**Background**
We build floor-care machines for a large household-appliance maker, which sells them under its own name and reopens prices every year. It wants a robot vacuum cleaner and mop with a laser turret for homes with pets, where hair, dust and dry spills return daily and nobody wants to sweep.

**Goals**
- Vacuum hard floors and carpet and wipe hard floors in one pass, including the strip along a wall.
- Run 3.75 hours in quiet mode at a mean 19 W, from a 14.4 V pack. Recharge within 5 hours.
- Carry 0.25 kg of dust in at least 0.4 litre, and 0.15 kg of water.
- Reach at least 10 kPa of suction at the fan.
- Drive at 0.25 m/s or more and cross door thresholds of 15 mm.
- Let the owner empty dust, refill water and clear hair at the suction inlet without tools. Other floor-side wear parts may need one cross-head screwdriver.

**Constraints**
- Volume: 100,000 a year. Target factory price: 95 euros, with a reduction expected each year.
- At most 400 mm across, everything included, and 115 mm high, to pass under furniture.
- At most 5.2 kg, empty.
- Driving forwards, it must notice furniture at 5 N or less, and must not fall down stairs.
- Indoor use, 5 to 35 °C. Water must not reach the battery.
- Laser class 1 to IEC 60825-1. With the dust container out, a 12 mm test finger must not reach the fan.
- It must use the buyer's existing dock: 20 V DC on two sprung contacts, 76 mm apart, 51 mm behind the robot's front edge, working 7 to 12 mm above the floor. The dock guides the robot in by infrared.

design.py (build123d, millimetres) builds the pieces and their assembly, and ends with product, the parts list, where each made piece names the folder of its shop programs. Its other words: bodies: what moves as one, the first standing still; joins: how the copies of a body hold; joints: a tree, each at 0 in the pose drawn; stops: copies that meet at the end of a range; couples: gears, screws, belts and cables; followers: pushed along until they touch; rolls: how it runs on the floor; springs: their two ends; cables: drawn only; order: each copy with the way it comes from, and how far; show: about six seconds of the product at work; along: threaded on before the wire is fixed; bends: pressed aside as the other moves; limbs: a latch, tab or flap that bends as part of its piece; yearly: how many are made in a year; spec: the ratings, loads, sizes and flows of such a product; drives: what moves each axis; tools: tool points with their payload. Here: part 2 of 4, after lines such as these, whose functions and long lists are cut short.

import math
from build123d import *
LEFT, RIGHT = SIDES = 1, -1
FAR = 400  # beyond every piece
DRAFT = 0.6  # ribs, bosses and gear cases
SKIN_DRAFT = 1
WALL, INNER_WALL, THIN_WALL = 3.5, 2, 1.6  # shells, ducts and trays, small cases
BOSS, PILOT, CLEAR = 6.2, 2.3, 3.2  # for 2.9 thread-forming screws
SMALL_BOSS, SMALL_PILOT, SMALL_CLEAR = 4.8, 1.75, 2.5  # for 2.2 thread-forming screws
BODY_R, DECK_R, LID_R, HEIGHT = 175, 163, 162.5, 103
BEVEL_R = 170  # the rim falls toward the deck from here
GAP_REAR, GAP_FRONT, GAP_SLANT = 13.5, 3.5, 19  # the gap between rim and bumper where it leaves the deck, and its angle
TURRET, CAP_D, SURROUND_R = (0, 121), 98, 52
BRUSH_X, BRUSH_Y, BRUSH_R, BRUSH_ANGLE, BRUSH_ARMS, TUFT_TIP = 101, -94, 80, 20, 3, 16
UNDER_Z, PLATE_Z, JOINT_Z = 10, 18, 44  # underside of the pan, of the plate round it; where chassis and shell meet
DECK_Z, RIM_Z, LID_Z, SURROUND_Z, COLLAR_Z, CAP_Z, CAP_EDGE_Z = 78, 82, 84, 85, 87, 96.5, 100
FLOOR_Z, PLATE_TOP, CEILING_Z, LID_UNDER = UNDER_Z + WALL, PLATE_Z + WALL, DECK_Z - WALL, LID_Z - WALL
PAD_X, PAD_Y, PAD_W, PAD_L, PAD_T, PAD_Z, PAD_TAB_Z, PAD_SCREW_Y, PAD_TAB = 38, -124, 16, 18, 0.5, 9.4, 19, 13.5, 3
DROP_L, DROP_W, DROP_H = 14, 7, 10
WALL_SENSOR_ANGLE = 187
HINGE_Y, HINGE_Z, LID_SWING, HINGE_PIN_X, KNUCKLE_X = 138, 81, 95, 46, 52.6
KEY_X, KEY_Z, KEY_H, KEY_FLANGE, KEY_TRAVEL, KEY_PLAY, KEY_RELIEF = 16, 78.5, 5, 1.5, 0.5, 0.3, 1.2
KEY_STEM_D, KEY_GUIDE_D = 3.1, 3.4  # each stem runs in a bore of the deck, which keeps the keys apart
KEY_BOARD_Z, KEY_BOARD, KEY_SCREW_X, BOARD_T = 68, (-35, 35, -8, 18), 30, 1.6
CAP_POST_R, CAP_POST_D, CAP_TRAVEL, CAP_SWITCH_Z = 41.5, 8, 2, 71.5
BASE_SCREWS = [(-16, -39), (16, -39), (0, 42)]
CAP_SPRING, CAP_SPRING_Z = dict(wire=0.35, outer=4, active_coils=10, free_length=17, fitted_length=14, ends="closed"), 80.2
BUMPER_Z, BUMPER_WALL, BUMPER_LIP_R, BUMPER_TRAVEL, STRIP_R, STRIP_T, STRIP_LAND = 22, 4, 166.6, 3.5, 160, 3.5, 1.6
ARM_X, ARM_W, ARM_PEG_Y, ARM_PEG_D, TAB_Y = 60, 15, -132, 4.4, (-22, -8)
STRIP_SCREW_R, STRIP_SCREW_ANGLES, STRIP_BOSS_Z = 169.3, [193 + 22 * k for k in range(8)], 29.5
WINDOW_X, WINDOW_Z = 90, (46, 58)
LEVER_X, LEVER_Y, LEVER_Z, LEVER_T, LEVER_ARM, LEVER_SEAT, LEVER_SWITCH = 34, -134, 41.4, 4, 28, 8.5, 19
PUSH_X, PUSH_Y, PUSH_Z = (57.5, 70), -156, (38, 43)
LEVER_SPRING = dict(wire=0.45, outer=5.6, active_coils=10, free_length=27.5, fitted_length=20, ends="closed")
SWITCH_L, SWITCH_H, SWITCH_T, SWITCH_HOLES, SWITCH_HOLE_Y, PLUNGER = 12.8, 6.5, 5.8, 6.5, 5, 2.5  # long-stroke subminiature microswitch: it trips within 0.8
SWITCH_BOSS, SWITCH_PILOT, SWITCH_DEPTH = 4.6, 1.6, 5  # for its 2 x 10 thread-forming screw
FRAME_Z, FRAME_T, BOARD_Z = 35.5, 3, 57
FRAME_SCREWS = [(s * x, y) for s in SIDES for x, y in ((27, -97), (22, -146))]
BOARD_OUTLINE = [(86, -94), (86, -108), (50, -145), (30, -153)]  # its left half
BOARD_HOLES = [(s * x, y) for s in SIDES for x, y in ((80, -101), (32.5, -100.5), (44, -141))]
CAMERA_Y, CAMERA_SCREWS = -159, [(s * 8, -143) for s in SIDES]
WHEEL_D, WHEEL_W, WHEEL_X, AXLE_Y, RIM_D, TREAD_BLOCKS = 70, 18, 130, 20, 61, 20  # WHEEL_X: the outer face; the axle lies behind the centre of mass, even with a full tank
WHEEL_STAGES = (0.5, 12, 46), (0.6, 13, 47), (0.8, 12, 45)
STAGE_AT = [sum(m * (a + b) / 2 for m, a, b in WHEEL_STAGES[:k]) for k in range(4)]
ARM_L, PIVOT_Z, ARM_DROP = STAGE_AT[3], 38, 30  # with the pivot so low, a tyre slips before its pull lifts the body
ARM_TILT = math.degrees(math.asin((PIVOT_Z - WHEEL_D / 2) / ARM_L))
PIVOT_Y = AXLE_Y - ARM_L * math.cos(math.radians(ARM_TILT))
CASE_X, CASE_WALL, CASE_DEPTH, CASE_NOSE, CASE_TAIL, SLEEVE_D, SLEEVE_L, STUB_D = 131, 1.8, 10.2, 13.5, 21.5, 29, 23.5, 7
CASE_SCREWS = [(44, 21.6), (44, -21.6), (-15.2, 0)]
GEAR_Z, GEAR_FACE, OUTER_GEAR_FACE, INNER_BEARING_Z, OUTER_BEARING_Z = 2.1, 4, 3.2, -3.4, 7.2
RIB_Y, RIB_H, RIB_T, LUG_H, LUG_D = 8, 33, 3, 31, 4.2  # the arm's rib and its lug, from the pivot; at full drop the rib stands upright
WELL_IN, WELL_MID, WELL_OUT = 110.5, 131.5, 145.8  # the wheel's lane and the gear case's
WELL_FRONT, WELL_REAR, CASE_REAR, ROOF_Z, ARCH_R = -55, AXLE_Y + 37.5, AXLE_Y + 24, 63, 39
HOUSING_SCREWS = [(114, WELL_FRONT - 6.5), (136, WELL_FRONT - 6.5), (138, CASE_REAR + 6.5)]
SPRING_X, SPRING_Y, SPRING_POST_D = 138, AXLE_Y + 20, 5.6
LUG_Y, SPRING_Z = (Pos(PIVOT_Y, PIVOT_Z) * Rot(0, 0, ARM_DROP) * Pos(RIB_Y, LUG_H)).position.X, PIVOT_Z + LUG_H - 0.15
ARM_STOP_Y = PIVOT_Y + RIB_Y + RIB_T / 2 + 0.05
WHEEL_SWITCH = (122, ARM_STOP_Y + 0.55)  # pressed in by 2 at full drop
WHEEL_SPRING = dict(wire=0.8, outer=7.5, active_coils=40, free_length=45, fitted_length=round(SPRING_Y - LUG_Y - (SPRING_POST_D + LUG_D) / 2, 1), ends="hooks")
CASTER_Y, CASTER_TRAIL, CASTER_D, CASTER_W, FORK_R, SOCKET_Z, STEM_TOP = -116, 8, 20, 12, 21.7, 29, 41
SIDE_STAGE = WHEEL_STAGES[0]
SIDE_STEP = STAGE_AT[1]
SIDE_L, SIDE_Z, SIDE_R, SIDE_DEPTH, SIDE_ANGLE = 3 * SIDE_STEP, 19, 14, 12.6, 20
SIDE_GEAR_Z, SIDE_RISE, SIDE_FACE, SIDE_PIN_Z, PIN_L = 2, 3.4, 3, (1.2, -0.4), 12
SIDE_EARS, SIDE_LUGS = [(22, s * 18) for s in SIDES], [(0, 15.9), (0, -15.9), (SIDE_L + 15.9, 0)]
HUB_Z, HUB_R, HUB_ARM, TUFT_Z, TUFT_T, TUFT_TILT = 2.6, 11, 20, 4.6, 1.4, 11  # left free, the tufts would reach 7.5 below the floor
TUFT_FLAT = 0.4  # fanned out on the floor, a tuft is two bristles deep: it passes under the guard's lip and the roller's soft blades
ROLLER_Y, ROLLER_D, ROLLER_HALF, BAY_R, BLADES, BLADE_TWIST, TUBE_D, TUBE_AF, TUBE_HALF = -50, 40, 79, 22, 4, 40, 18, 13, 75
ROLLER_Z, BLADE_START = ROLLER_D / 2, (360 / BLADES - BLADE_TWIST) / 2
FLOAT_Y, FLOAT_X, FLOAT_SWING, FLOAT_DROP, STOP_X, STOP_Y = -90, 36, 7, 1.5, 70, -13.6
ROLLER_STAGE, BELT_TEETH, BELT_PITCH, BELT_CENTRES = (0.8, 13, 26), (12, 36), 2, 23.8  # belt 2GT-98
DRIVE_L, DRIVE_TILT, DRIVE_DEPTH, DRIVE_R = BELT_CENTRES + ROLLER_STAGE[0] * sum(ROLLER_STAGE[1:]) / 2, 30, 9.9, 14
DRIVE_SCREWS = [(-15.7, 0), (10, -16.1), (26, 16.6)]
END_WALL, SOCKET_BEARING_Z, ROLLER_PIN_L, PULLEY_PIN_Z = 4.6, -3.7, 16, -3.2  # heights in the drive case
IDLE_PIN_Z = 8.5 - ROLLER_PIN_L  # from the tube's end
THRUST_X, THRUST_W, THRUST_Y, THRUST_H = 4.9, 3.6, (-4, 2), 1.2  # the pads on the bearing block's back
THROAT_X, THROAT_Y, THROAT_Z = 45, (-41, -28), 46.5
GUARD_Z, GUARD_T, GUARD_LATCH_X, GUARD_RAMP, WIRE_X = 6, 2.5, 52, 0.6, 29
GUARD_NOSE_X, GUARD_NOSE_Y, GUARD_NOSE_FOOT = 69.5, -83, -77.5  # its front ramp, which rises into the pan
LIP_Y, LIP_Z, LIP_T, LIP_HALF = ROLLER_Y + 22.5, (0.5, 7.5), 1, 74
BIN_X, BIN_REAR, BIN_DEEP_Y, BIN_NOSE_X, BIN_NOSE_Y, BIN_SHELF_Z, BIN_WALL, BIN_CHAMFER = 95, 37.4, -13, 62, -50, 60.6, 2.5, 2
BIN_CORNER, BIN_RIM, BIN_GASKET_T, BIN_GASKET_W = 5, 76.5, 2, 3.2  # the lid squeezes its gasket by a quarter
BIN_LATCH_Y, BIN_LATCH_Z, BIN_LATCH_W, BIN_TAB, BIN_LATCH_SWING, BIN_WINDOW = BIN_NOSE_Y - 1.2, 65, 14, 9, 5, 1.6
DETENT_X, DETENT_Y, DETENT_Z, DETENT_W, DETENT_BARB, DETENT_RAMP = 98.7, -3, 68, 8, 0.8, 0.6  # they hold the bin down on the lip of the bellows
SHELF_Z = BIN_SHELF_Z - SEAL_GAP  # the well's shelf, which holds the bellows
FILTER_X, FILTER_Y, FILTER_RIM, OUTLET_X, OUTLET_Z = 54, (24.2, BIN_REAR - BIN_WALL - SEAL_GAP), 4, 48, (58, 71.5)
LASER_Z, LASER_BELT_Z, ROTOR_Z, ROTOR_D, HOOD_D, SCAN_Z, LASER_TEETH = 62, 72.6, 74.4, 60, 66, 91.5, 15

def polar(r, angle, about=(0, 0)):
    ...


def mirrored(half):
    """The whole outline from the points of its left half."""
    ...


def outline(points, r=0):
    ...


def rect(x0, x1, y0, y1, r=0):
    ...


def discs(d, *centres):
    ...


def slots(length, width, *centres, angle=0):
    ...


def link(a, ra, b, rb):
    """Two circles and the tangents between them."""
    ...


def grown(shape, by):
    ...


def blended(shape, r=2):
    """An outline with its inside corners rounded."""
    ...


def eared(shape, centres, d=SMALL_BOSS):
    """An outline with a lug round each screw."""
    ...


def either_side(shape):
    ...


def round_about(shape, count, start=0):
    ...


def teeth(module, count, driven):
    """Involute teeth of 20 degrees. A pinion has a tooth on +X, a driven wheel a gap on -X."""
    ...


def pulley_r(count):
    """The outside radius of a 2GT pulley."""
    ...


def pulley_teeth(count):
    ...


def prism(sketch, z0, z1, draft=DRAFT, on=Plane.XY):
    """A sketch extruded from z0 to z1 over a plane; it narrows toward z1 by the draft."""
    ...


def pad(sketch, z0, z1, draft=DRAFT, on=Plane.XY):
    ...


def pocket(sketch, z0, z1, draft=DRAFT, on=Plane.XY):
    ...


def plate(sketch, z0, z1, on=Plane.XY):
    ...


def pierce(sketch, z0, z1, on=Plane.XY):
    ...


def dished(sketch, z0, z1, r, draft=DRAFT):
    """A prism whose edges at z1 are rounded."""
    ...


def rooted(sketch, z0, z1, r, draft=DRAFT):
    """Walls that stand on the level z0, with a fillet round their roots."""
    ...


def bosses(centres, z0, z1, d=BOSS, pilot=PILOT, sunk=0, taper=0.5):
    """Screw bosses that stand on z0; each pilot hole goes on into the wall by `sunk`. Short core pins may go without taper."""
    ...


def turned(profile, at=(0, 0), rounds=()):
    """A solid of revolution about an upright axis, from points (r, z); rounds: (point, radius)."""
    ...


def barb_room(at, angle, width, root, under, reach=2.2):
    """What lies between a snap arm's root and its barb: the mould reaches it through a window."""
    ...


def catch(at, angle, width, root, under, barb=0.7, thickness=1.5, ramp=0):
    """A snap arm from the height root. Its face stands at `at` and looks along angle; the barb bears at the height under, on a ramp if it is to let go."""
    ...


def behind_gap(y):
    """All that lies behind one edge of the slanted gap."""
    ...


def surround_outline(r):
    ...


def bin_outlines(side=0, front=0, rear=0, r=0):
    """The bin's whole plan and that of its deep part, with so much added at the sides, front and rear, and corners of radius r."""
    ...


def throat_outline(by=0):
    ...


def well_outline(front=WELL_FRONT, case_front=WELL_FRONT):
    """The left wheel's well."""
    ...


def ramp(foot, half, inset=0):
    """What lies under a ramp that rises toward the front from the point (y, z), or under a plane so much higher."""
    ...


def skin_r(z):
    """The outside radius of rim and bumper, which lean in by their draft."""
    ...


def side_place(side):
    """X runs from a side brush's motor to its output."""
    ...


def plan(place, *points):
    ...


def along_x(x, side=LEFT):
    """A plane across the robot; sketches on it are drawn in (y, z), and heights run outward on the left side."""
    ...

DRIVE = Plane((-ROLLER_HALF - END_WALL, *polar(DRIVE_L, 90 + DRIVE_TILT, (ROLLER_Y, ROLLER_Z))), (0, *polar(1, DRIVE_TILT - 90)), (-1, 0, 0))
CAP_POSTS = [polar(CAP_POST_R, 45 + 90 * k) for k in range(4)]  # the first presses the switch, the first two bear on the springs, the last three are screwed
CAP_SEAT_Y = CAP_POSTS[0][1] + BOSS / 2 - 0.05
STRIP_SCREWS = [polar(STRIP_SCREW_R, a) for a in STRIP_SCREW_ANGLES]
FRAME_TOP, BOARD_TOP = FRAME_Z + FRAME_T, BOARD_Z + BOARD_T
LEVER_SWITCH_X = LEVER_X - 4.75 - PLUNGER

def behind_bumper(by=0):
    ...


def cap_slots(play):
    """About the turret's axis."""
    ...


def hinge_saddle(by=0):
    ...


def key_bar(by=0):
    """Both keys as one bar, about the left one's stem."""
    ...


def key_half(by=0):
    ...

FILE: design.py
def make_key():
    """About its stem; the round end points to +X, and the square end meets the other key in a hairline."""
    wall = KEY_FLANGE
    with BuildPart() as key:
        plate(key_bar(KEY_FLANGE), 0, KEY_FLANGE)
        pad(key_bar(), KEY_FLANGE, KEY_H, SKIN_DRAFT)
        fillet(key.faces().sort_by(Axis.Z)[-1].edges(), 0.6)
        add(prism(key_half(), 0, KEY_H + 1), mode=Mode.INTERSECT)
        add(dished(key_bar(-wall) & key_half(-wall), 0, KEY_H - wall, wall / 2), mode=Mode.SUBTRACT)
        pad(rect(-0.6, 0.6, -2.5, 2.5), KEY_H - wall, 0)
        pad(discs(KEY_STEM_D), KEY_H - wall, KEY_BOARD_Z + BOARD_T + 5 - KEY_Z)
    return key.part


def hinge_notches():
    """Over the saddles and the pins in them."""
    saddles = prism(Pos(0, -TURRET[1]) * either_side(hinge_saddle(0.2)), DECK_Z - 1, HINGE_Z + 0.1, 0)
    pins = [prism(discs(3.2, (HINGE_Y - TURRET[1], HINGE_Z)), s * (HINGE_PIN_X - 0.5), s * (SURROUND_R + 0.2), 0, along_x(0)) for s in SIDES]
    return (saddles + pins).solids()


def make_turret_base():
    """About the turret's axis."""
    edge = [(0, DECK_Z), (skin_r(DECK_Z), DECK_Z), (skin_r(SURROUND_Z), SURROUND_Z), (0, SURROUND_Z)]
    centre = (-TURRET[0], -TURRET[1])
    u_shape = Pos(*centre) * surround_outline(SURROUND_R - 0.1)
    with BuildPart() as base:
        add(turned(edge, centre, [(edge[2], 3)]) & prism(u_shape, DECK_Z, SURROUND_Z, SKIN_DRAFT))
        pad(discs(CAP_D - 1), SURROUND_Z, COLLAR_Z, 10)
        pocket(grown(u_shape & discs(2 * skin_r(DECK_Z) - 1, centre), -INNER_WALL), DECK_Z, SURROUND_Z - 2.5)
        pierce(discs(CAP_D - 6), SURROUND_Z - 2.5, COLLAR_Z - 2.5)
        pierce(discs(HOOD_D + 3), DECK_Z, COLLAR_Z)
        # slots for the cap's posts, troughs for its springs, screw bosses
        pierce(cap_slots(0.05), SURROUND_Z - 2.5, COLLAR_Z)
        seat_y, x = CAP_SEAT_Y + CAP_SPRING["fitted_length"], CAP_POSTS[0][0]
        for wall in (rect(x - 3.5, x + 3.5, seat_y, seat_y + 2.6), *(rect(x + s * 2.2, x + s * 3.5, CAP_SEAT_Y + 5, seat_y + 2.6) for s in SIDES)):
            pad(either_side(wall), SURROUND_Z - 2.5, DECK_Z + 0.2)
        bosses(BASE_SCREWS, COLLAR_Z - 2.5, DECK_Z, sunk=0.3)
        add(hinge_notches(), mode=Mode.SUBTRACT)
    return base.part


def make_turret_cap():
    r, wall = CAP_D / 2, 2.2
    rise = HEIGHT - CAP_EDGE_Z
    with BuildPart() as cap:
        with BuildSketch(Plane.XZ) as section:
            with BuildLine():
                Polyline((r - wall - 0.1, CAP_EDGE_Z - wall + 0.3), (r - wall, CAP_Z), (r, CAP_Z), (r - 0.1, CAP_EDGE_Z))
                TangentArc((0, HEIGHT), (r - 0.1, CAP_EDGE_Z), tangent=(1, 0))
                Line((0, HEIGHT), (0, HEIGHT - wall))
                TangentArc((0, HEIGHT - wall), (r - wall - 0.1, HEIGHT - wall - rise + 0.3), tangent=(1, 0))
            make_face()
            fillet(section.vertices().sort_by_distance((r, CAP_EDGE_Z))[0], 1)
        revolve(axis=Axis.Z)
        # its posts stand on the base and reach through the deck
        pad(discs(CAP_POST_D, *CAP_POSTS), CAP_EDGE_Z - 1, COLLAR_Z)
        bosses(CAP_POSTS[1:], COLLAR_Z, CEILING_Z - 0.3, sunk=8)
        bosses(CAP_POSTS[:1], COLLAR_Z, CAP_SWITCH_Z - SWITCH_T + 1, BOSS, 3.2, 8)
    return cap.part


def make_turret_spring():
    return coil(CAP_SPRING)


def window_outline(by=0):
    return rect(-WINDOW_X - by, WINDOW_X + by, WINDOW_Z[0] - by, WINDOW_Z[1] + by, 5 + by)


def bumper_windows():
    """The openings for the camera and the dock receivers, and for the wall sensor."""
    front = prism(window_outline(0.3), BODY_R + 2, 135, DRAFT, Plane.XZ)
    side = prism(slots(DROP_L + 6, DROP_W + 1, (polar(BODY_R, WALL_SENSOR_ANGLE)[1], JOINT_Z - DROP_W / 2)), -BODY_R - 2, -DECK_R - 3, SKIN_DRAFT, along_x(0))
    return front, side


def make_bumper():
    under = DECK_Z + 0.2
    section = [(BODY_R, BUMPER_Z), (skin_r(RIM_Z), RIM_Z), (BEVEL_R, RIM_Z), (BUMPER_LIP_R, RIM_Z - 2), (BUMPER_LIP_R, under), (skin_r(under) - BUMPER_WALL, under), (BODY_R - BUMPER_WALL, BUMPER_Z)]
    with BuildPart() as bumper:
        add(turned(section, rounds=[(section[1], 3)]) - behind_bumper())
        # arms whose slots run on the deck's pegs: it slides back on both, or rocks about one; tabs that carry its ends
        slot = slots(ARM_PEG_D + BUMPER_TRAVEL + 0.1, ARM_PEG_D + 0.4, (ARM_X, ARM_PEG_Y - BUMPER_TRAVEL / 2), angle=90)
        arm = link((ARM_X, ARM_PEG_Y + 2), ARM_W / 2, (ARM_X, -BODY_R), ARM_W / 2) - slot
        plate(either_side(arm + rect(DECK_R - 7, BODY_R, *TAB_Y, 2)) & discs(2 * BUMPER_LIP_R + 2), under, RIM_Z - 2)
        pad(Sketch() + [link(polar(STRIP_SCREW_R, a), 2.3, polar(STRIP_SCREW_R + 1.5, a), 2.3) for a in STRIP_SCREW_ANGLES], STRIP_BOSS_Z, BUMPER_Z)
        pierce(discs(SMALL_PILOT, *STRIP_SCREWS), BUMPER_Z, STRIP_BOSS_Z)
        # pads for the levers, with a lead-in underneath
        side = outline([(-BODY_R, PUSH_Z[0]), (PUSH_Y - 2.5, PUSH_Z[0]), (PUSH_Y, PUSH_Z[0] + 2.5), (PUSH_Y, PUSH_Z[1]), (-BODY_R, PUSH_Z[1])])
        add((prism(side, -FAR, FAR, 0, along_x(0)) & prism(either_side(rect(*PUSH_X, -FAR, 0)), *PUSH_Z[::-1]) & prism(discs(2 * BODY_R - BUMPER_WALL), *PUSH_Z, 0)).solids())
        add(bumper_windows(), mode=Mode.SUBTRACT)
    return bumper.part


def bumper_band(outside, inside):
    """A band that follows the bumper's wall, between two depths under its skin."""
    z0, z1 = WINDOW_Z[0] - 3, WINDOW_Z[1] + 3
    return turned([(skin_r(z0) - outside, z0), (skin_r(z1) - outside, z1), (skin_r(z1) - inside, z1), (skin_r(z0) - inside, z0)])


WINDOW = Plane.XZ.location  # the window is drawn with Z forward


def window_hollow(by=0):
    return WINDOW.inverse() * bumper_band(2.4 - by, 2 * BUMPER_WALL) & prism(window_outline(by - 2), 135, BODY_R)


def make_bumper_window():
    with BuildPart() as window:
        add(WINDOW.inverse() * bumper_band(0.2, BUMPER_WALL + 0.02) & prism(window_outline(-0.1), 135, BODY_R))
        add(WINDOW.inverse() * bumper_band(BUMPER_WALL + 0.02, BUMPER_WALL + 1.4) & prism(window_outline(2), 135, BODY_R))
        add(window_hollow(), mode=Mode.SUBTRACT)
    return window.part


def make_bumper_strip():
    z = BUMPER_Z - STRIP_T
    with BuildPart() as strip:
        add(turned([(STRIP_R + 0.1, z), (BODY_R - 1.6, z), (BODY_R, z + 1.6), (BODY_R, BUMPER_Z), (STRIP_R, BUMPER_Z)]))
        pocket(behind_gap(GAP_FRONT - 0.05), z, BUMPER_Z)
        pierce(discs(SMALL_CLEAR, *STRIP_SCREWS), z, BUMPER_Z)
        pierce(discs(4.7, *STRIP_SCREWS), z, BUMPER_Z - STRIP_LAND)
    return strip.part


# Front frame and bumper levers


def switch_holes(place):
    """One takes a peg, the other a screw."""
    return plan(place, *((s * SWITCH_HOLES / 2, SWITCH_HOLE_Y) for s in SIDES))


def switch_seat(place, wall):
    (peg, screw), z = switch_holes(place), place.position.Z
    plate(discs(1.95, peg), z, z + 3)
    plate(discs(SWITCH_BOSS, screw), z - wall, z - SWITCH_DEPTH)
    pierce(discs(SWITCH_PILOT, screw), z, z - SWITCH_DEPTH)


def lever_switch_place(side):
    return Location((side * LEVER_SWITCH_X, LEVER_Y + LEVER_SWITCH, FRAME_TOP), side * 90)


def make_front_frame():
    spring_y, seat_x = LEVER_Y + LEVER_SEAT, LEVER_X - 1.75 - LEVER_SPRING["fitted_length"]
    pivots = [(s * LEVER_X, LEVER_Y) for s in SIDES]
    with BuildPart() as frame:
        plate(outline(mirrored([(BOARD_OUTLINE[0][0], FLOAT_Y + 3), *BOARD_OUTLINE[1:]]), 3), FRAME_Z, FRAME_TOP)
        pierce(discs(27, *(plan(side_place(s), (0, 0))[0] for s in SIDES)) + discs(15, (0, CASTER_Y)) + discs(CLEAR, *FRAME_SCREWS), FRAME_Z, FRAME_TOP)
        pad(either_side(rect(FLOAT_X + 3.3, FLOAT_X + 6.3, FLOAT_Y - 3, FLOAT_Y + 3)), FRAME_Z, ROLLER_Z + 2.4)  # these close the roller's pivots
        bosses(BOARD_HOLES, FRAME_TOP, BOARD_Z)
        bosses(CAMERA_SCREWS, FRAME_TOP, FRAME_TOP + 6, SMALL_BOSS, SMALL_PILOT, 0.5)
        plate(discs(9, *pivots), FRAME_TOP, LEVER_Z - LEVER_T / 2)
        plate(discs(5.6, *pivots), FRAME_Z, FRAME_Z - 1.5)
        bosses(pivots, FRAME_TOP, LEVER_Z + LEVER_T / 2 + 0.3, 5.6, PILOT, FRAME_T + 1.5)
        cheeks = [rect(seat_x - 1.8, seat_x + 4, *sorted((spring_y + s * 3, spring_y + s * 4.5))) for s in SIDES]
        for wall in (rect(seat_x - 1.8, seat_x - 0.03, spring_y - 4.5, spring_y + 4.5), *cheeks):  # the springs' seats
            pad(either_side(wall), FRAME_TOP, LEVER_Z + 3)
        pad(either_side(rect(LEVER_X + 2, LEVER_X + 4.5, LEVER_Y + LEVER_SWITCH - 4, LEVER_Y + LEVER_SWITCH + 1)), FRAME_TOP, LEVER_Z + 2)  # the levers rest here until the bumper is on
        for side in SIDES:
            switch_seat(lever_switch_place(side), FRAME_T)
    return frame.part


def make_bumper_lever():
    """About its pivot, as the left one lies; the right one is the same, turned over."""
    tip_r = 2
    tip_y = PUSH_Y + tip_r - LEVER_Y
    shape = discs(10) + link((0, 0), 2, (LEVER_ARM, 0), 2) + link((LEVER_ARM, 0), 2, (LEVER_ARM, tip_y), tip_r) + rect(-1.75, 1.75, 0, LEVER_SWITCH + 1.5) + slots(5, 3, (-1.75, LEVER_SWITCH))
    with BuildPart() as lever:
        plate(shape - discs(5.9), -LEVER_T / 2, LEVER_T / 2)
        plate(discs(3.6, (LEVER_SEAT, 0)), 0, -5.5, along_x(0))  # the spring's peg
    return lever.part


def coil(spring):
    with BuildPart() as tube:
        plate(discs(spring["outer"]) - discs(spring["outer"] - 2 * spring["wire"]), 0, spring["fitted_length"])
    return tube.part


def make_lever_spring():
    return coil(LEVER_SPRING)


def make_charging_pad():
    """A hat section; its contact face lies on z = 0."""
    high, half, tip = PAD_TAB_Z - PAD_Z, PAD_L / 2, PAD_SCREW_Y + PAD_TAB
    inner, outer = PAD_T, 2 * PAD_T
    with BuildPart() as contact:
        with BuildSketch(Plane.YZ) as section:
            Polygon(*mirrored([(half, 0), (half, high), (tip, high), (tip, high + PAD_T), (half - PAD_T, high + PAD_T), (half - PAD_T, PAD_T)]), align=None)
            for z, r in ((0, outer), (PAD_T, inner), (high, inner), (high + PAD_T, outer)):
                fillet([v for v in section.vertices() if abs(v.Y - z) < 0.01 and half - PAD_T - 0.01 < abs(v.X) < half + 0.01], r)
        extrude(amount=PAD_W / 2, both=True)
        pierce(discs(SMALL_CLEAR, (0, PAD_SCREW_Y), (0, -PAD_SCREW_Y)), high, high + PAD_T)
    return contact.part


# Wheel modules


def case_outline(by=0):
    return link((0, 0), CASE_NOSE + by, (ARM_L, 0), CASE_TAIL + by)


def gear_case():
    dropped = Rot(0, 0, ARM_TILT + ARM_DROP)
    lug = plan(dropped, (RIB_Y, LUG_H))[0]
    with BuildPart() as case:
        pad(eared(case_outline(0.1), CASE_SCREWS, SMALL_BOSS + 0.4), 0, CASE_DEPTH)
        add(dished(case_outline(-CASE_WALL), CASE_DEPTH, CASE_WALL, CASE_WALL / 2), mode=Mode.SUBTRACT)
        pocket(discs(6, (0, 8.5), (0, -8.5)), CASE_DEPTH, CASE_WALL)  # seats for the motor screws' heads
        pocket(discs(SMALL_PILOT, *CASE_SCREWS), CASE_DEPTH, 1.5, 0.5)
        # the sleeve round the motor is the arm's inner journal; its rib carries the spring, meets the stop and presses the switch
        pad(discs(SLEEVE_D + 0.2), 1, -SLEEVE_L)
        pad(dropped * rect(RIB_Y - RIB_T / 2 - 0.2, RIB_Y + RIB_T / 2 + 0.2, CASE_NOSE - 3, RIB_H), 1, WELL_IN + 0.4 - CASE_X)
        add(dished(discs(25.4), -SLEEVE_L, 0, 0.6), mode=Mode.SUBTRACT)
        pad(discs(LUG_D, lug), 0, CASE_DEPTH + 2)
        plate(discs(5, lug), 1, -2)
        pierce(discs(6.5) + discs(CLEAR, (0, 8.5), (0, -8.5)), 0, CASE_WALL)  # face of a 370 motor
        pierce(discs(13, (STAGE_AT[1], 0)) - discs(6.6, (STAGE_AT[1], 0)), CASE_WALL, CASE_WALL - 0.4)  # clears the first gear's gate mark
        # blind seats for the gear pins, and the seat of bearing 685
        pad(discs(5, (STAGE_AT[1], 0), (STAGE_AT[2], 0)), GEAR_Z - 0.1, 0.5)
        pierce(discs(1.99, (STAGE_AT[1], 0), (STAGE_AT[2], 0)), GEAR_Z, 0.6)
        add(rooted(discs(15, (ARM_L, 0)), 0, INNER_BEARING_Z - 1.5, CASE_WALL / 2))
        pierce(discs(10.96, (ARM_L, 0)), CASE_WALL, INNER_BEARING_Z)
        pierce(discs(8.4, (ARM_L, 0)), INNER_BEARING_Z, INNER_BEARING_Z - 1.5)
    return case.part


def make_left_gear_case():
    return gear_case()


def make_right_gear_case():
    with BuildPart() as case:
        add(gear_case().mirror(Plane.XZ))
    return case.part


def make_gear_cover():
    top = CASE_DEPTH + CASE_WALL
    with BuildPart() as cover:
        plate(eared(case_outline(), CASE_SCREWS, SMALL_BOSS + 0.2), CASE_DEPTH, top)
        plate(case_outline(-CASE_WALL - 0.1) - case_outline(-CASE_WALL - 1.1) - rect(6, ARM_L - 6, -FAR, FAR), CASE_DEPTH, CASE_DEPTH - 1.5)  # locates it
        plate(discs(12.6, (ARM_L, 0)), OUTER_BEARING_Z, top + 1)
        pierce(discs(8.96, (ARM_L, 0)), OUTER_BEARING_Z, OUTER_BEARING_Z + 4)  # bearing 684
        pierce(discs(7, (ARM_L, 0)), CASE_DEPTH, top - 0.3)
        pierce(discs(6, (ARM_L, 0)), CASE_DEPTH, top + 1)  # the press reaches the inner ring here
        plate(discs(5, (STAGE_AT[1], 0), (STAGE_AT[2], 0)), top, top + 1.8)
        pierce(discs(2.05, (STAGE_AT[1], 0), (STAGE_AT[2], 0)), CASE_DEPTH, top + 0.7)
        plate(discs(STUB_D + 1.5), top, WELL_OUT - CASE_X - 0.4)
        plate(discs(STUB_D), top, WELL_OUT - CASE_X + 2.3)  # the arm's outer journal
        pocket(discs(3.6), CASE_DEPTH, WELL_OUT - CASE_X + 0.7)
        pierce(discs(SMALL_CLEAR, *CASE_SCREWS), CASE_DEPTH, top)
    return cover.part


def make_motor_pinion():
    with BuildPart() as pinion:
        plate(teeth(*WHEEL_STAGES[0][:2], False) - discs(1.95), 0, GEAR_FACE)
    return pinion.part


def compound_gear(driven_by, drives, wheel_z, pinion_z, bore=2.1):
    """A wheel and the next stage's pinion in one; each lies between two heights."""
    with BuildPart() as gear:
        plate(teeth(driven_by[0], driven_by[2], True), *wheel_z)
        plate(teeth(*drives[:2], False), *pinion_z)
        pierce(discs(bore), 0, max(*wheel_z, *pinion_z))
    return gear.part


def make_first_gear():
    return compound_gear(*WHEEL_STAGES[:2], (0, GEAR_FACE - 0.4), (GEAR_FACE - 0.4, GEAR_FACE + 0.5 + OUTER_GEAR_FACE))


def make_second_gear():
    return compound_gear(*WHEEL_STAGES[1:], (GEAR_FACE + 0.5, GEAR_FACE + 0.5 + OUTER_GEAR_FACE), (0, GEAR_FACE + 0.5))


def make_axle_gear():
    module, _, count = WHEEL_STAGES[2]
    with BuildPart() as gear:
        plate(teeth(module, count, True), 0, GEAR_FACE)
        pierce(discs(module * count - 7) - discs(10), GEAR_FACE, GEAR_FACE - 1.6)
        plate(discs(10), GEAR_FACE, GEAR_FACE + 0.6)
        plate(discs(6.8), 0, -0.4)  # bears on the inner bearing
        pierce(discs(4.65), -0.4, GEAR_FACE + 0.6)
    return gear.part


AXLE_HEAD = 1.5
AXLE_STEPS = (5.1, 0, 12.5), (5, 12.5, 18.7), (4.7, 18.7, 24.2), (4, 24.2, 28.2)  # diameter, from, to: hub, bearing 685, gear, bearing 684
AXLE_KNURLS = (0.5, 7), (19.2, 23.7)  # under the wheel's hub and the gear; not drawn


def axle_profile(stock=0):
    """With so much grinding stock on the diameters of the bearing seats."""
    shank = dict.fromkeys((round(d + stock * (k % 2), 2) / 2, z) for k, (d, *ends) in enumerate(AXLE_STEPS) for z in ends)
    *shank, (r, tip) = shank
    return [(0, -AXLE_HEAD), (3.6, -AXLE_HEAD), (4, 0.4 - AXLE_HEAD), (4, 0), *shank, (r, tip - 0.5), (r - 0.3, tip), (0, tip)]


def make_wheel_axle():
    """Its head bears on z = 0."""
    with BuildPart() as axle:
        add(turned(axle_profile()))
    return axle.part


def make_wheel_hub():
    """Open toward the gear case at z = 0."""
    middle, r = -WHEEL_W / 2, RIM_D / 2
    web = [(r - 3, middle - 3.5), (5.2, middle - 3.5), (5.2, middle - 1), (r - 3, middle - 1)]
    with BuildPart() as hub:
        add(turned([(r - 0.2, 0), (r, middle), (r - 0.2, -WHEEL_W), (r - 2.8, -WHEEL_W), *web[:2], (5, 2 - WHEEL_W), (2.525, 2 - WHEEL_W),
                    (2.525, middle), (2.7, middle + 0.4), (2.8, -4.5), (5, -4.5), *web[2:], (r - 2.8, 0)], rounds=[(corner, 1.2) for corner in web]))
        spokes = round_about(rect(4.5, r - 1.5, -0.8, 0.8), 8)
        for root, tip in ((middle - 1, -5), (middle - 3.5, 2 - WHEEL_W)):
            add(rooted(spokes, root, tip, 0.6).solids())
    return hub.part


def make_tyre():
    r, middle = WHEEL_D / 2, -WHEEL_W / 2
    groove = outline([(r - 2.1, -1.4), (r + 1, -2), (r + 1, 2), (r - 2.1, 1.4)])
    with BuildPart() as tyre:
        add(turned([(RIM_D / 2 - 0.2, 0), (r - 1, 0), (r - 0.2, -1), (r, middle), (r - 0.2, 1 - WHEEL_W), (r - 1, -WHEEL_W), (RIM_D / 2 - 0.2, -WHEEL_W), (RIM_D / 2, middle)]))
        pocket(round_about(groove, TREAD_BLOCKS), 1, middle + 0.8)
        pocket(round_about(groove, TREAD_BLOCKS, 180 / TREAD_BLOCKS), -WHEEL_W - 1, middle - 0.8)
    return tyre.part


def wheel_switch_place(side):
    return Location((side * WHEEL_SWITCH[0], WHEEL_SWITCH[1], ROOF_Z))


def housing_room(by=0):
    """The room under the left wheel housing, with its arch and the upper halves of the arm's bearings."""
    lane = prism(rect(WELL_IN - by + 0.15, WELL_MID - 0.5 + by, -FAR, FAR), ROOF_Z - 3, DECK_Z)
    arch = prism(discs(2 * (ARCH_R - INNER_WALL + by), (AXLE_Y, WHEEL_D / 2)), WELL_IN - 5, WELL_OUT, 0, along_x(0)) & lane
    saddles = [prism(discs(d + 2 * by * (d > STUB_D + 1), (PIVOT_Y, PIVOT_Z)), -3, reach, 0, along_x(x)) for x, d, reach in ((WELL_IN, SLEEVE_D, 1), (WELL_OUT + 1, STUB_D + 0.3, 3))]
    return Part() + [dished(grown(well_outline(), by) if by else well_outline(), PIVOT_Z, ROOF_Z - INNER_WALL + by, INNER_WALL / 2 + by), arch, *saddles]


def wheel_housing():
    """The left one."""
    roof_under = ROOF_Z - INNER_WALL
    feet = [link((x, y), 4, (x, min(max(y, WELL_FRONT), CASE_REAR)), 4) for x, y in HOUSING_SCREWS]
    with BuildPart() as housing:
        pad(grown(well_outline(), 2.3), PIVOT_Z, ROOF_Z)
        add(prism(discs(2 * ARCH_R, (AXLE_Y, WHEEL_D / 2)), WELL_IN - 5, WELL_OUT, 0, along_x(0)) & prism(rect(WELL_IN - 2, WELL_MID + 1.6, -FAR, FAR), ROOF_Z - 1, DECK_Z))
        plate(Sketch() + feet, PIVOT_Z, PIVOT_Z + 2.5)
        add(housing_room(), mode=Mode.SUBTRACT)
        # the opening for the arm's rib and lug
        pierce(rect(WELL_IN + 0.2, WELL_OUT - 0.3, LUG_Y - 4.5, ARM_STOP_Y + 0.4), roof_under - 1.5, ROOF_Z)
        # stops for the arm up and down, the spring's post with its ribs, the switch's seat
        pad(rect(WELL_MID + 8, WELL_OUT + 0.5, AXLE_Y + 5, AXLE_Y + 7), roof_under, WHEEL_D / 2 + math.sqrt(CASE_TAIL**2 - 5**2) + 0.04)
        pad(rect(WELL_IN + 0.6, WELL_IN + 3.6, ARM_STOP_Y, ARM_STOP_Y + 7), roof_under, ROOF_Z + 3)
        for rib in (rect(SPRING_X - 1, SPRING_X + 1, SPRING_Y, CASE_REAR + 1.8), rect(SPRING_X - 6, WELL_OUT + 1.8, SPRING_Y - 0.8, SPRING_Y + 0.8)):
            pad(rib, ROOF_Z, SPRING_Z - 1.2)
        add(rooted(rect(SPRING_X - 0.9, SPRING_X + 0.9, ARM_STOP_Y + 3, SPRING_Y), ROOF_Z, ROOF_Z + 1.6, 0.6))
        bosses([(SPRING_X, SPRING_Y)], ROOF_Z, SPRING_Z + 1, SPRING_POST_D + 0.1, PILOT, INNER_WALL)
        switch_seat(wheel_switch_place(LEFT), INNER_WALL)
        pierce(discs(CLEAR, *HOUSING_SCREWS), PIVOT_Z, PIVOT_Z + 2.5)
    return housing.part


def make_left_wheel_housing():
    return wheel_housing()


def make_right_wheel_housing():
    with BuildPart() as housing:
        add(wheel_housing().mirror(Plane.YZ))
    return housing.part


def make_wheel_spring():
    return coil(WHEEL_SPRING)

# Caster

CASTER_PIN_L, CASTER_THROAT = 20, 2.6
PRONG_Y, PRONG_T, PRONG_ROOT, PRONG_SLOT = CASTER_TRAIL - 1.4, 1.7, 16, 1.2  # the front lip of each of the pin's seats is a spring prong
STEM_Z, STEM_L, STEM_KNURL, STEM_GROOVE = SOCKET_Z - 7, 21.5, 7, STEM_TOP + 0.2 - (SOCKET_Z - 7)  # the knurl is not drawn


def caster_bowl(inset, top):
    section = [(0, 6 + inset), (11 - inset / 2, 6 + inset), (FORK_R - 0.2 - inset, 15 + inset / 2), (FORK_R - inset, top), (0, top)]
    return turned(section, rounds=[(section[1], 8 - inset), (section[2], 10 - inset)])


def caster_room(by=0):
    """What the wheel needs inside the fork."""
    r = CASTER_D / 2 + 1 + by
    return prism(link((CASTER_TRAIL, CASTER_D / 2), r, (CASTER_TRAIL, -10), r + 0.4), -20, 20, 0, along_x(0)) & prism(rect(-CASTER_W / 2 - 0.7 - by, CASTER_W / 2 + 0.7 + by, -40, 40), 0, SOCKET_Z)


def pin_seats(by=0):
    """Open toward the floor, through a throat: wheel and pin pull out for cleaning."""
    axis, half = CASTER_D / 2, CASTER_PIN_L / 2 + 0.3 + by
    way_in = outline(mirrored([(CASTER_THROAT / 2 + by, axis), (CASTER_THROAT / 2 + by, axis - 1.4), (2.6 + by, 4)]))
    return prism(Pos(CASTER_TRAIL, 0) * (discs(3 + 2 * by, (0, axis)) + way_in), -20, 20, 0, along_x(0)) & prism(rect(-half, half, -40, 40), 0, SOCKET_Z)


def prong_outline(face=PRONG_Y):
    """Both prongs from below, with the wheel's room between them."""
    half = CASTER_PIN_L / 2 + 0.1
    return rect(-half, half, PRONG_Y - PRONG_T, face)


def prong_room(by=0):
    """The blind pocket in which the prongs hang free."""
    return prism(grown(prong_outline(), PRONG_SLOT + by), 0, PRONG_ROOT + by)


def make_caster_fork():
    top = SOCKET_Z - 1.5
    barbs = prism(prong_outline(CASTER_TRAIL - 1), PRONG_ROOT, 0) & prism(discs(2 * FORK_R), 0, CASTER_D / 2)
    prongs = rooted(prong_outline(), PRONG_ROOT, 0, 0.5) + barbs
    with BuildPart() as fork:
        add(caster_bowl(0, top) - (caster_bowl(1.8, top) - caster_room(1.8) - pin_seats(1.6) - prong_room(1.6)))
        pad(discs(9), 7, SOCKET_Z)
        add([caster_room(), pin_seats(), prong_room() - prongs], mode=Mode.SUBTRACT)
        pierce(discs(4.95), SOCKET_Z, STEM_Z)
    return fork.part


def make_caster_wheel():
    r, half = CASTER_D / 2, CASTER_W / 2
    side = [(1.6, half), (3.4, half), (3.5, 1), (r - 2.8, 1), (r - 2.6, half), (r - 1, half), (r, 0)]
    with BuildPart() as wheel:
        add(turned([*side, *((x, -z) for x, z in reversed(side[:-1]))], rounds=[((r, 0), 16)]))
    return wheel.part


def make_caster_stem():
    with BuildPart() as stem:
        add(turned([(0, 0), (2.2, 0), (2.5, 0.3), (2.5, STEM_GROOVE), (2, STEM_GROOVE), (2, STEM_GROOVE + 0.75), (2.5, STEM_GROOVE + 0.75), (2.5, STEM_L - 0.3), (2.2, STEM_L), (0, STEM_L)]))  # groove for DIN 6799 4
    return stem.part


# Side brushes


def side_outline(by=0):
    return link((0, 0), SIDE_R + by, (SIDE_L, 0), SIDE_R + by)


def make_side_gear_case():
    pins = [(SIDE_STEP, 0), (2 * SIDE_STEP, 0)]
    with BuildPart() as case:
        pad(eared(side_outline(), SIDE_LUGS), 0, SIDE_DEPTH)
        plate(link(SIDE_EARS[0], 3.8, SIDE_EARS[1], 3.8), 0, 2.5)
        add(dished(side_outline(-THIN_WALL), SIDE_DEPTH, THIN_WALL, THIN_WALL / 2), mode=Mode.SUBTRACT)
        pocket(discs(SMALL_PILOT, *SIDE_LUGS), SIDE_DEPTH, THIN_WALL, 0.5)
        pierce(discs(CLEAR, *SIDE_EARS), 0, 2.5)
        pad(discs(5, pins[0]), THIN_WALL, SIDE_GEAR_Z + SIDE_RISE - 0.1)
        plate(discs(5, pins[1]) + discs(10, (SIDE_L, 0)), THIN_WALL, SIDE_GEAR_Z - 0.1)
        plate(discs(5, pins[1]), 0, -1.6)
        for at, z in zip(pins, SIDE_PIN_Z):
            pierce(discs(1.99, at), SIDE_DEPTH, z)
        pad(discs(10.2, (SIDE_L, 0)), 0, -4)
        pierce(discs(7.2, (SIDE_L, 0)), -4, SIDE_GEAR_Z)
    return case.part


def make_side_gear_cover():
    top = SIDE_DEPTH + THIN_WALL
    with BuildPart() as cover:
        plate(eared(side_outline(), SIDE_LUGS), SIDE_DEPTH, top)
        plate((side_outline(-THIN_WALL - 0.1) - side_outline(-THIN_WALL - 1.1)) - rect(0, SIDE_L - 14, -FAR, FAR), SIDE_DEPTH, SIDE_DEPTH - 1.5)  # locates it
        pad(discs(4.6, (2 * SIDE_STEP, 0)), SIDE_DEPTH, SIDE_GEAR_Z + SIDE_RISE + SIDE_FACE + 0.2)
        pad(discs(7.2, (SIDE_L, 0)), SIDE_DEPTH, SIDE_GEAR_Z + SIDE_RISE + SIDE_FACE + 0.6)
        for k, z in enumerate(SIDE_PIN_Z, 1):
            pierce(discs(2.05, (k * SIDE_STEP, 0)), 0, z + PIN_L + 0.1)
        pierce(discs(3.7, (SIDE_L, 0)), 0, SIDE_DEPTH)
        pierce(discs(6.5) + discs(2.2, (0, 8.5), (0, -8.5)) + discs(SMALL_CLEAR, *SIDE_LUGS), SIDE_DEPTH, top)  # face of a 310 motor
    return cover.part


def make_side_gear():
    return compound_gear(SIDE_STAGE, SIDE_STAGE, (SIDE_RISE, SIDE_RISE + SIDE_FACE), (0, SIDE_RISE))


def make_side_output_gear():
    """In the gear case's heights. Its square takes the brush."""
    tip = HUB_Z + 4.4 - SIDE_Z
    with BuildPart() as gear:
        plate(teeth(SIDE_STAGE[0], SIDE_STAGE[2], True), SIDE_GEAR_Z, SIDE_GEAR_Z + SIDE_FACE)
        pad(discs(7.05), SIDE_GEAR_Z, tip + 5, 0.5)
        pad(rect(-2.45, 2.45, -2.45, 2.45), tip + 5, tip)
        pad(discs(4.4), SIDE_GEAR_Z + SIDE_FACE, SIDE_GEAR_Z + SIDE_RISE + SIDE_FACE + 0.4)
        plate(discs(3.5), SIDE_GEAR_Z + SIDE_FACE, SIDE_DEPTH - 0.4)
        pocket(discs(SMALL_PILOT), tip, SIDE_GEAR_Z + SIDE_FACE - 0.5, 0.5)
    return gear.part


def tuft_fan():
    """A fan of bristles that lies along +X from the brush's axis."""
    strands, root = 7, HUB_ARM - 8
    with BuildSketch() as fan:
        add(outline([(root, -1.2), (HUB_ARM + 1, -1.2), (BRUSH_R, -TUFT_TIP / 2), (BRUSH_R, TUFT_TIP / 2), (HUB_ARM + 1, 1.2), (root, 1.2)]) & discs(2 * BRUSH_R))
        for k in range(1, strands):
            y = TUFT_TIP * (k / strands - 0.5)
            add(outline([(BRUSH_R - 32, y * 0.52), (BRUSH_R + 1, y * 1.01 - 0.3), (BRUSH_R + 1, y * 1.01 + 0.3)]), mode=Mode.SUBTRACT)
    return fan.sketch


TUFT_SLOPE = Pos(HUB_ARM, 0, TUFT_Z) * Rot(0, TUFT_TILT, 0) * Pos(-HUB_ARM, 0, 0)
TUFT_PLACES = [Rot(0, 0, k * 360 / BRUSH_ARMS) for k in range(BRUSH_ARMS)]


def free_tuft():
    """Straight, as it is moulded into the hub."""
    return TUFT_SLOPE * prism(tuft_fan(), -TUFT_T / 2, TUFT_T / 2, 0)


def bristle_tuft():
    """As the floor bends it: the bundle thins as it fans out, and its end lies flat."""
    roots = [polar(s * TUFT_T / 2, 90 - TUFT_TILT, (HUB_ARM, TUFT_Z)) for s in SIDES]
    flats = [(x + (z - level) / math.tan(math.radians(TUFT_TILT / 2)), level) for (x, z), level in zip(roots, (TUFT_FLAT, 0))]
    with BuildSketch() as side:
        with BuildLine():
            for root, flat in zip(roots, flats):
                TangentArc(root, flat, tangent=polar(1, -TUFT_TILT))
            Polyline(roots[0], *(polar(-8, -TUFT_TILT, root) for root in roots), roots[1])
            Polyline(flats[0], (BRUSH_R + 1, TUFT_FLAT), (BRUSH_R + 1, 0), flats[1])
        make_face()
    return prism(side.sketch, -TUFT_TIP, TUFT_TIP, 0, Plane.XZ) & prism(tuft_fan() + rect(0, HUB_ARM, -1.2, 1.2), -1, 2 * TUFT_Z, 0)


HUB_WAIST = TUFT_Z + (HUB_ARM - HUB_R) * math.tan(math.radians(TUFT_TILT))


def make_brush_hub():
    seat = HUB_Z + 4.4
    with BuildPart() as hub:
        add(turned([(2.6, HUB_Z), (HUB_R - 2, HUB_Z), (HUB_R, HUB_WAIST), (HUB_R - 0.3, 11), (HUB_R - 2, 11), (HUB_R - 2.2, seat), (5.2, seat), (5, seat + 5), (0, seat + 5), (0, seat - 2), (2.5, seat - 2)]))
        add([place * TUFT_SLOPE * prism(discs(4.2), HUB_R - 2, HUB_ARM, 0, along_x(0)) for place in TUFT_PLACES])
        pocket(rect(-2.5, 2.5, -2.5, 2.5), seat + 5, seat)
        pierce(discs(SMALL_CLEAR), HUB_Z, seat)
        add([place * free_tuft() for place in TUFT_PLACES], mode=Mode.SUBTRACT)
    return hub.part


def make_felt_washer():
    with BuildPart() as washer:
        plate(discs(14) - discs(7), 0, 3)
    return washer.part


# Roller unit


def drive_outline(by=0):
    return blended(link((0, 0), DRIVE_R + by, (DRIVE_L, 0), DRIVE_R - 0.2 + by) + discs(2 * (DRIVE_R + 0.8 + by), (BELT_CENTRES, 0)), 10 - by)


def roller_vault(r, x0, x1):
    """A round vault over the roller, with drafted ends."""
    return prism(discs(2 * r, (ROLLER_Y, ROLLER_Z)), x0 - 1, x1 + 1, 0, along_x(0)) & prism(rect(x0, x1, -FAR, FAR), ROLLER_Z, DECK_Z)


def roller_room(by=0):
    """The roller's room, the throat over it and the slot of the bearing block, above the roller's axis."""
    x = ROLLER_HALF + by
    throat = prism(throat_outline(by), ROLLER_Z, THROAT_Z)
    return roller_vault(BAY_R + by, -x, x) + throat + prism(rect(x - 5, x + 7.8, ROLLER_Y - 7.2 - by, ROLLER_Y + 7.2 + by), ROLLER_Z, ROLLER_Z + 7 + by)


def roller_skirt(by=0):
    x = ROLLER_HALF + by
    return blended(rect(-x, x, ROLLER_Y - BAY_R - by, ROLLER_Y + BAY_R + by) + rect(0, x + 7.8, ROLLER_Y - 7.2 - by, ROLLER_Y + 7.2 + by), 1)


def make_roller_housing():
    foot, flange = GUARD_Z + GUARD_T, ROLLER_Z - 2.5
    with BuildPart() as housing:
        add(roller_room(INNER_WALL))
        pad(roller_skirt(INNER_WALL + 0.2), ROLLER_Z, foot)
        add(roller_vault(BAY_R + INNER_WALL, -ROLLER_HALF - END_WALL, -ROLLER_HALF))  # the thick end wall, which carries bearing and pin
        pad(rect(-ROLLER_HALF - END_WALL, -ROLLER_HALF, ROLLER_Y - BAY_R - INNER_WALL - 0.2, ROLLER_Y + BAY_R + INNER_WALL + 0.2), ROLLER_Z, foot)
        # ledges for the guard's latches, stop lugs, and the arms that it floats on
        plate(either_side(rect(GUARD_LATCH_X - 8, GUARD_LATCH_X + 8, ROLLER_Y - BAY_R - 4.5, ROLLER_Y + BAY_R + 4.5) + rect(STOP_X - 4, STOP_X + 4, ROLLER_Y, STOP_Y)), flange, ROLLER_Z)
        arms = either_side(rect(FLOAT_X, FLOAT_X + 3, FLOAT_Y - 3, ROLLER_Y - BAY_R + 2))
        plate(arms, ROLLER_Z - 3, ROLLER_Z + 3)
        add([prism(discs(4.4, (FLOAT_Y, ROLLER_Z)), s * FLOAT_X, s * (FLOAT_X + 8), 0, along_x(0)) for s in SIDES])
        # drive case on the right end
        pad(eared(drive_outline(), DRIVE_SCREWS), -INNER_WALL, DRIVE_DEPTH, on=DRIVE)
        pocket(drive_outline(-THIN_WALL), DRIVE_DEPTH, 0, on=DRIVE)
        pocket(discs(SMALL_PILOT, *DRIVE_SCREWS), DRIVE_DEPTH, 0, 0.5, DRIVE)
        pierce(discs(10.1) + discs(2.8, (0, 8), (0, -8)), -INNER_WALL - 0.5, 0, DRIVE)  # face of a 385 motor
        pierce(discs(17.96, (DRIVE_L, 0)), SOCKET_BEARING_Z, 0, DRIVE)  # bearing 6701
        pierce(discs(16.2, (DRIVE_L, 0)), -END_WALL - 0.5, 0, DRIVE)
        pierce(discs(2.98, (BELT_CENTRES, 0)), PULLEY_PIN_Z, 0, DRIVE)  # blind, like the cover's: the pin is trapped
        add(roller_room(), mode=Mode.SUBTRACT)
        pocket(roller_skirt(0.12), GUARD_Z, ROLLER_Z, 0.5)
    return housing.part


def make_drive_cover():
    top = DRIVE_DEPTH + THIN_WALL
    with BuildPart() as cover:
        plate(eared(drive_outline(), DRIVE_SCREWS), DRIVE_DEPTH, top)
        plate((drive_outline(-THIN_WALL - 0.1) - drive_outline(-THIN_WALL - 1.1)) - rect(5, DRIVE_L - 3, -FAR, FAR), DRIVE_DEPTH, DRIVE_DEPTH - 1.5)  # locates it
        pad(discs(5.8, (DRIVE_L, 0)), DRIVE_DEPTH, 4.7)
        pierce(discs(3.2, (DRIVE_L, 0)), 0, DRIVE_DEPTH)
        plate(discs(6.4, (BELT_CENTRES, 0)), top, PULLEY_PIN_Z + ROLLER_PIN_L + 1.2)
        pierce(discs(3.05, (BELT_CENTRES, 0)), DRIVE_DEPTH, PULLEY_PIN_Z + ROLLER_PIN_L + 0.1)
        pocket(discs(4.2, (BELT_CENTRES, 0)), DRIVE_DEPTH, DRIVE_DEPTH + 0.6, 45)  # lead-in
        pierce(discs(SMALL_CLEAR, *DRIVE_SCREWS), DRIVE_DEPTH, top)
    return cover.part


BELT_Z = 5.6, 9.4


def make_motor_pulley():
    with BuildPart() as pulley:
        plate(pulley_teeth(BELT_TEETH[0]), BELT_Z[0] - 0.2, BELT_Z[1] + 0.2)
        plate(discs(10), BELT_Z[0] - 1.2, BELT_Z[0] - 0.2)
        plate(discs(6), 2.8, BELT_Z[0] - 1.2)
        pierce(discs(2.25), 0, DRIVE_DEPTH)
    return pulley.part


def make_pulley_gear():
    with BuildPart() as gear:
        plate(teeth(*ROLLER_STAGE[:2], False), 0.2, BELT_Z[0] - 1)
        plate(discs(2 * pulley_r(BELT_TEETH[1]) + 2), BELT_Z[0] - 1, BELT_Z[0] - 0.2)
        plate(pulley_teeth(BELT_TEETH[1]), BELT_Z[0] - 0.2, BELT_Z[1] + 0.2)
        pierce(discs(17.5) - discs(7), BELT_Z[1] + 0.2, BELT_Z[0] + 1)
        pierce(discs(3.1), 0, DRIVE_DEPTH)
    return gear.part


def make_socket_gear():
    with BuildPart() as gear:
        plate(teeth(ROLLER_STAGE[0], ROLLER_STAGE[2], True), SOCKET_BEARING_Z + 4.3, 4.3)
        plate(discs(13.6), SOCKET_BEARING_Z + 4, SOCKET_BEARING_Z + 4.3)  # bears on the inner ring
        plate(discs(12.04), -END_WALL, SOCKET_BEARING_Z + 4)
        chamfer(gear.faces().sort_by(Axis.Z)[0].edges(), 0.4)
        pad(discs(3.05), 4.3, DRIVE_DEPTH - 0.4, 0.5)
        pocket(rect(-3.15, 3.15, -3.15, 3.15), -END_WALL, 2.8)
    return gear.part


def hexagon(across_flats):
    return outline([polar(across_flats / math.sqrt(3), 60 * k) for k in range(6)])


def make_roller_tube():
    with BuildPart() as tube:
        plate(discs(TUBE_D) - hexagon(TUBE_AF), -TUBE_HALF, TUBE_HALF)
    return tube.part


def make_roller_blades():
    """A sleeve with blades that run in a V toward the middle, notched for the guard's wires."""
    sleeve_r, r = TUBE_D / 2 + 1.6, ROLLER_D / 2
    blade = outline([(sleeve_r - 0.8, -1), (r - 0.05, -0.6), (r - 0.05, 0.6), (sleeve_r - 0.8, 1)]).face()
    with BuildPart() as blades:
        plate(discs(2 * sleeve_r) - discs(TUBE_D), -TUBE_HALF, TUBE_HALF)
        half = Solid.extrude_linear_with_rotation(blade, (0, 0, 0), (0, 0, TUBE_HALF - 0.5), BLADE_TWIST) - prism(discs(2 * r + 2) - discs(2 * sleeve_r + 4), WIRE_X - 1.5, WIRE_X + 1.5, 0)
        add([Rot(0, 0, BLADE_START + k * 360 / BLADES) * (half + half.mirror(Plane.XY)) for k in range(BLADES)])
    return blades.part


def roller_end():
    """A hexagon plug for the tube, with the flange that keeps hair off the bearing; the tube ends on z = 0."""
    with BuildPart() as end:
        add(turned([(0, 0), (11.2, 0), (11.2, 3.4), (9.8, 3.4), (9.7, 2), (3, 2), (3, 3.4), (0, 3.4)]))
        pad(hexagon(TUBE_AF - 0.04), 0, -8, 0.5)
        pocket(discs(TUBE_AF - 3), -8, 1)
    return end.part


def make_roller_drive_end():
    with BuildPart() as end:
        add(roller_end())
        pad(rect(-3.1, 3.1, -3.1, 3.1), 2, ROLLER_HALF - TUBE_HALF + 4.2, 3.5)  # tapered, so that the roller tilts out of its socket
        pocket(discs(3), 1, ROLLER_HALF - TUBE_HALF + 2.5)
    return end.part


def make_roller_idle_end():
    with BuildPart() as end:
        add(roller_end())
        pad(discs(6.5), 1, IDLE_PIN_Z - 1.5)
        pierce(discs(2.95), 3.4, IDLE_PIN_Z)
        pocket(discs(3.3), 3.4, 0, 1.5)  # lead-in
    return end.part


def make_bearing_block():
    """About the roller's axis; -Y points to the floor."""
    with BuildPart() as block:
        pad(rect(-7, 7, GUARD_Z + GUARD_T - ROLLER_Z, 6.9, 1), 0, 6)
        # the pads take the roller's end thrust to the housing, so that its flange runs free; their slopes lead them into the slot
        pad(either_side(rect(THRUST_X - THRUST_W / 2, THRUST_X + THRUST_W / 2, *THRUST_Y)), 6, 6 + THRUST_H, 45)
        pierce(discs(6.96), 0, 3)  # bearing 683
        pierce(discs(5), 3, 6)  # the press reaches the inner ring here
        pocket(rect(-5.4, 5.4, GUARD_Z + GUARD_T - ROLLER_Z + 1.6, -5.2), 0, 4.4)
    return block.part


GUARD_MOUTH = 17
WIRE_D, WIRE_Z, WIRE_BEND, WIRE_CLINCH = 1, 4.5, 1.2, 2.4
GUARD_LATCHES = [((s * GUARD_LATCH_X, ROLLER_Y + t * (BAY_R + 4.6)), -t * 90, 8, GUARD_Z + GUARD_T, ROLLER_Z - 0.05) for s in SIDES for t in SIDES]
WIRE_HOLES = [(s * WIRE_X, ROLLER_Y + t * (GUARD_MOUTH + 2.6)) for s in SIDES for t in SIDES]


def guard_ramp(inset=0):
    return ramp((GUARD_NOSE_FOOT, GUARD_Z), ROLLER_HALF + 5, inset)


def make_roller_guard():
    top, end = GUARD_Z + GUARD_T, ROLLER_HALF - 0.2
    with BuildPart() as guard:
        plate(rect(-ROLLER_HALF - 2, ROLLER_HALF + 2, ROLLER_Y - 29, ROLLER_Y + 30, 4) + rect(0, ROLLER_HALF + 9.8, ROLLER_Y - 9.2, ROLLER_Y + 9.2, 2), GUARD_Z, top)
        chamfer(guard.faces().sort_by(Axis.Z)[0].edges(), 1)
        nose = outline([(ROLLER_Y - 27, GUARD_Z), (GUARD_NOSE_Y, GUARD_Z), (GUARD_NOSE_Y, UNDER_Z + 1.4), (GUARD_NOSE_Y + 0.9, UNDER_Z + 1.4), (ROLLER_Y - 28.7, top - 0.2), (ROLLER_Y - 27, top - 0.2)])
        plate(nose, -GUARD_NOSE_X, GUARD_NOSE_X, along_x(0))
        add(guard_ramp(), mode=Mode.SUBTRACT)
        # these ribs reach into the housing's corners and locate it both ways
        plate(either_side(rect(60, end, ROLLER_Y - BAY_R + 0.1, ROLLER_Y - BAY_R + 1.7) + rect(60, end, ROLLER_Y + BAY_R - 1.7, ROLLER_Y + BAY_R - 0.1)), top, top + 2.5)
        pierce(rect(3 - ROLLER_HALF, ROLLER_HALF - 3, ROLLER_Y - GUARD_MOUTH, ROLLER_Y + GUARD_MOUTH, 1), GUARD_Z, top)
        pierce(Sketch() + [barb_room(*latch) for latch in GUARD_LATCHES] + discs(WIRE_D + 0.1, *WIRE_HOLES), GUARD_Z, top)
        pierce(rect(-LIP_HALF - 0.2, LIP_HALF + 0.2, LIP_Y - LIP_T / 2, LIP_Y + LIP_T / 2), GUARD_Z, LIP_Z[1])
        add([catch(*latch, ramp=GUARD_RAMP) for latch in GUARD_LATCHES])
    return guard.part


def guard_staple(clinched):
    """Its back lies along Y on z = 0; its legs are bent over on the guard."""
    half, high, r = GUARD_MOUTH + 2.6, GUARD_Z + GUARD_T + WIRE_D / 2 + 0.05 - WIRE_Z, 0.7
    leg = [(half, 0), (half, high), (half - WIRE_CLINCH, high)] if clinched else [(half, 0), (half, high + WIRE_CLINCH - (2 - math.pi / 2) * r)]
    with BuildPart() as wire:
        with BuildLine(Plane.YZ) as path:
            FilletPolyline(*mirrored(leg[::-1]), radius=[r, WIRE_BEND, WIRE_BEND, r] if clinched else WIRE_BEND)
        sweep(Plane(path.line @ 0, z_dir=path.line % 0) * discs(WIRE_D), path.line)
    return wire.part


def make_guard_wire():
    return guard_staple(True)


def make_guard_lip():
    with BuildPart() as lip:
        plate(rect(-LIP_HALF, LIP_HALF, *LIP_Z, 0.5), 0, LIP_T)
    return lip.part


BELLOWS_NECK, FOLD_Z, FOLD_OUT, BELLOWS_TOP = 2.5, 51, 7.5, BIN_SHELF_Z + 0.5
BELLOWS_OUTSIDE = [(3, THROAT_Z - 3), (3, THROAT_Z), (FOLD_OUT, FOLD_Z), (3.5, SHELF_Z - 3.5), (4.5, SHELF_Z - 3.5), (4.5, SHELF_Z - 2.5), (BELLOWS_NECK, SHELF_Z - 2.5), (BELLOWS_NECK, SHELF_Z),
                   (4.5, SHELF_Z), (4.5, SHELF_Z + 0.8), (3.3, SHELF_Z + 0.8), (5, BELLOWS_TOP)]  # how far it stands off the throat's bore, and at what height
BELLOWS_INSIDE = [(2.5, THROAT_Z - 3), (1.5, THROAT_Z - 2), (1.5, THROAT_Z), (2, THROAT_Z), (FOLD_OUT - 1, FOLD_Z), (1.3, SHELF_Z - 2.3), (1.3, SHELF_Z + 0.1), (3.6, BELLOWS_TOP)]


def round_throat(profile):
    """The solid inside a profile that runs round the throat."""
    bands = [sorted(band, reverse=True) for band in zip(profile, profile[1:]) if band[0][1] != band[1][1]]
    return Part() + [prism(throat_outline(wide), z0, z1, math.degrees(math.atan((wide - narrow) / abs(z1 - z0)))) for (wide, z0), (narrow, z1) in bands]


def make_bellows():
    """Held at both ends: its collar, flared to find its way, is stretched over the throat; its neck is buttoned into the well's shelf. The bin stands on its lip."""
    with BuildPart() as bellows:
        add(round_throat(BELLOWS_OUTSIDE))
        add(round_throat(BELLOWS_INSIDE), mode=Mode.SUBTRACT)
    return bellows.part


# Bin

BIN_FLOOR = FLOOR_Z + BIN_WALL
COLLAR_TOP = BIN_SHELF_Z + BIN_WALL + 1.5
BIN_LATCH = (0, BIN_LATCH_Y), 90, BIN_LATCH_W, DECK_Z, BIN_LATCH_Z - 0.05
BIN_DETENTS = [((s * DETENT_X, DETENT_Y), 90 - s * 90, DETENT_W, DECK_Z, DETENT_Z) for s in SIDES]


def outlet_outline(by=0):
    return rect(-OUTLET_X - by, OUTLET_X + by, OUTLET_Z[0] - by, OUTLET_Z[1] + by, 1 + by / 2)


def bin_inside(by=0):
    return bin_outlines(*[-BIN_WALL - by] * 3, BIN_CORNER - BIN_WALL - by)
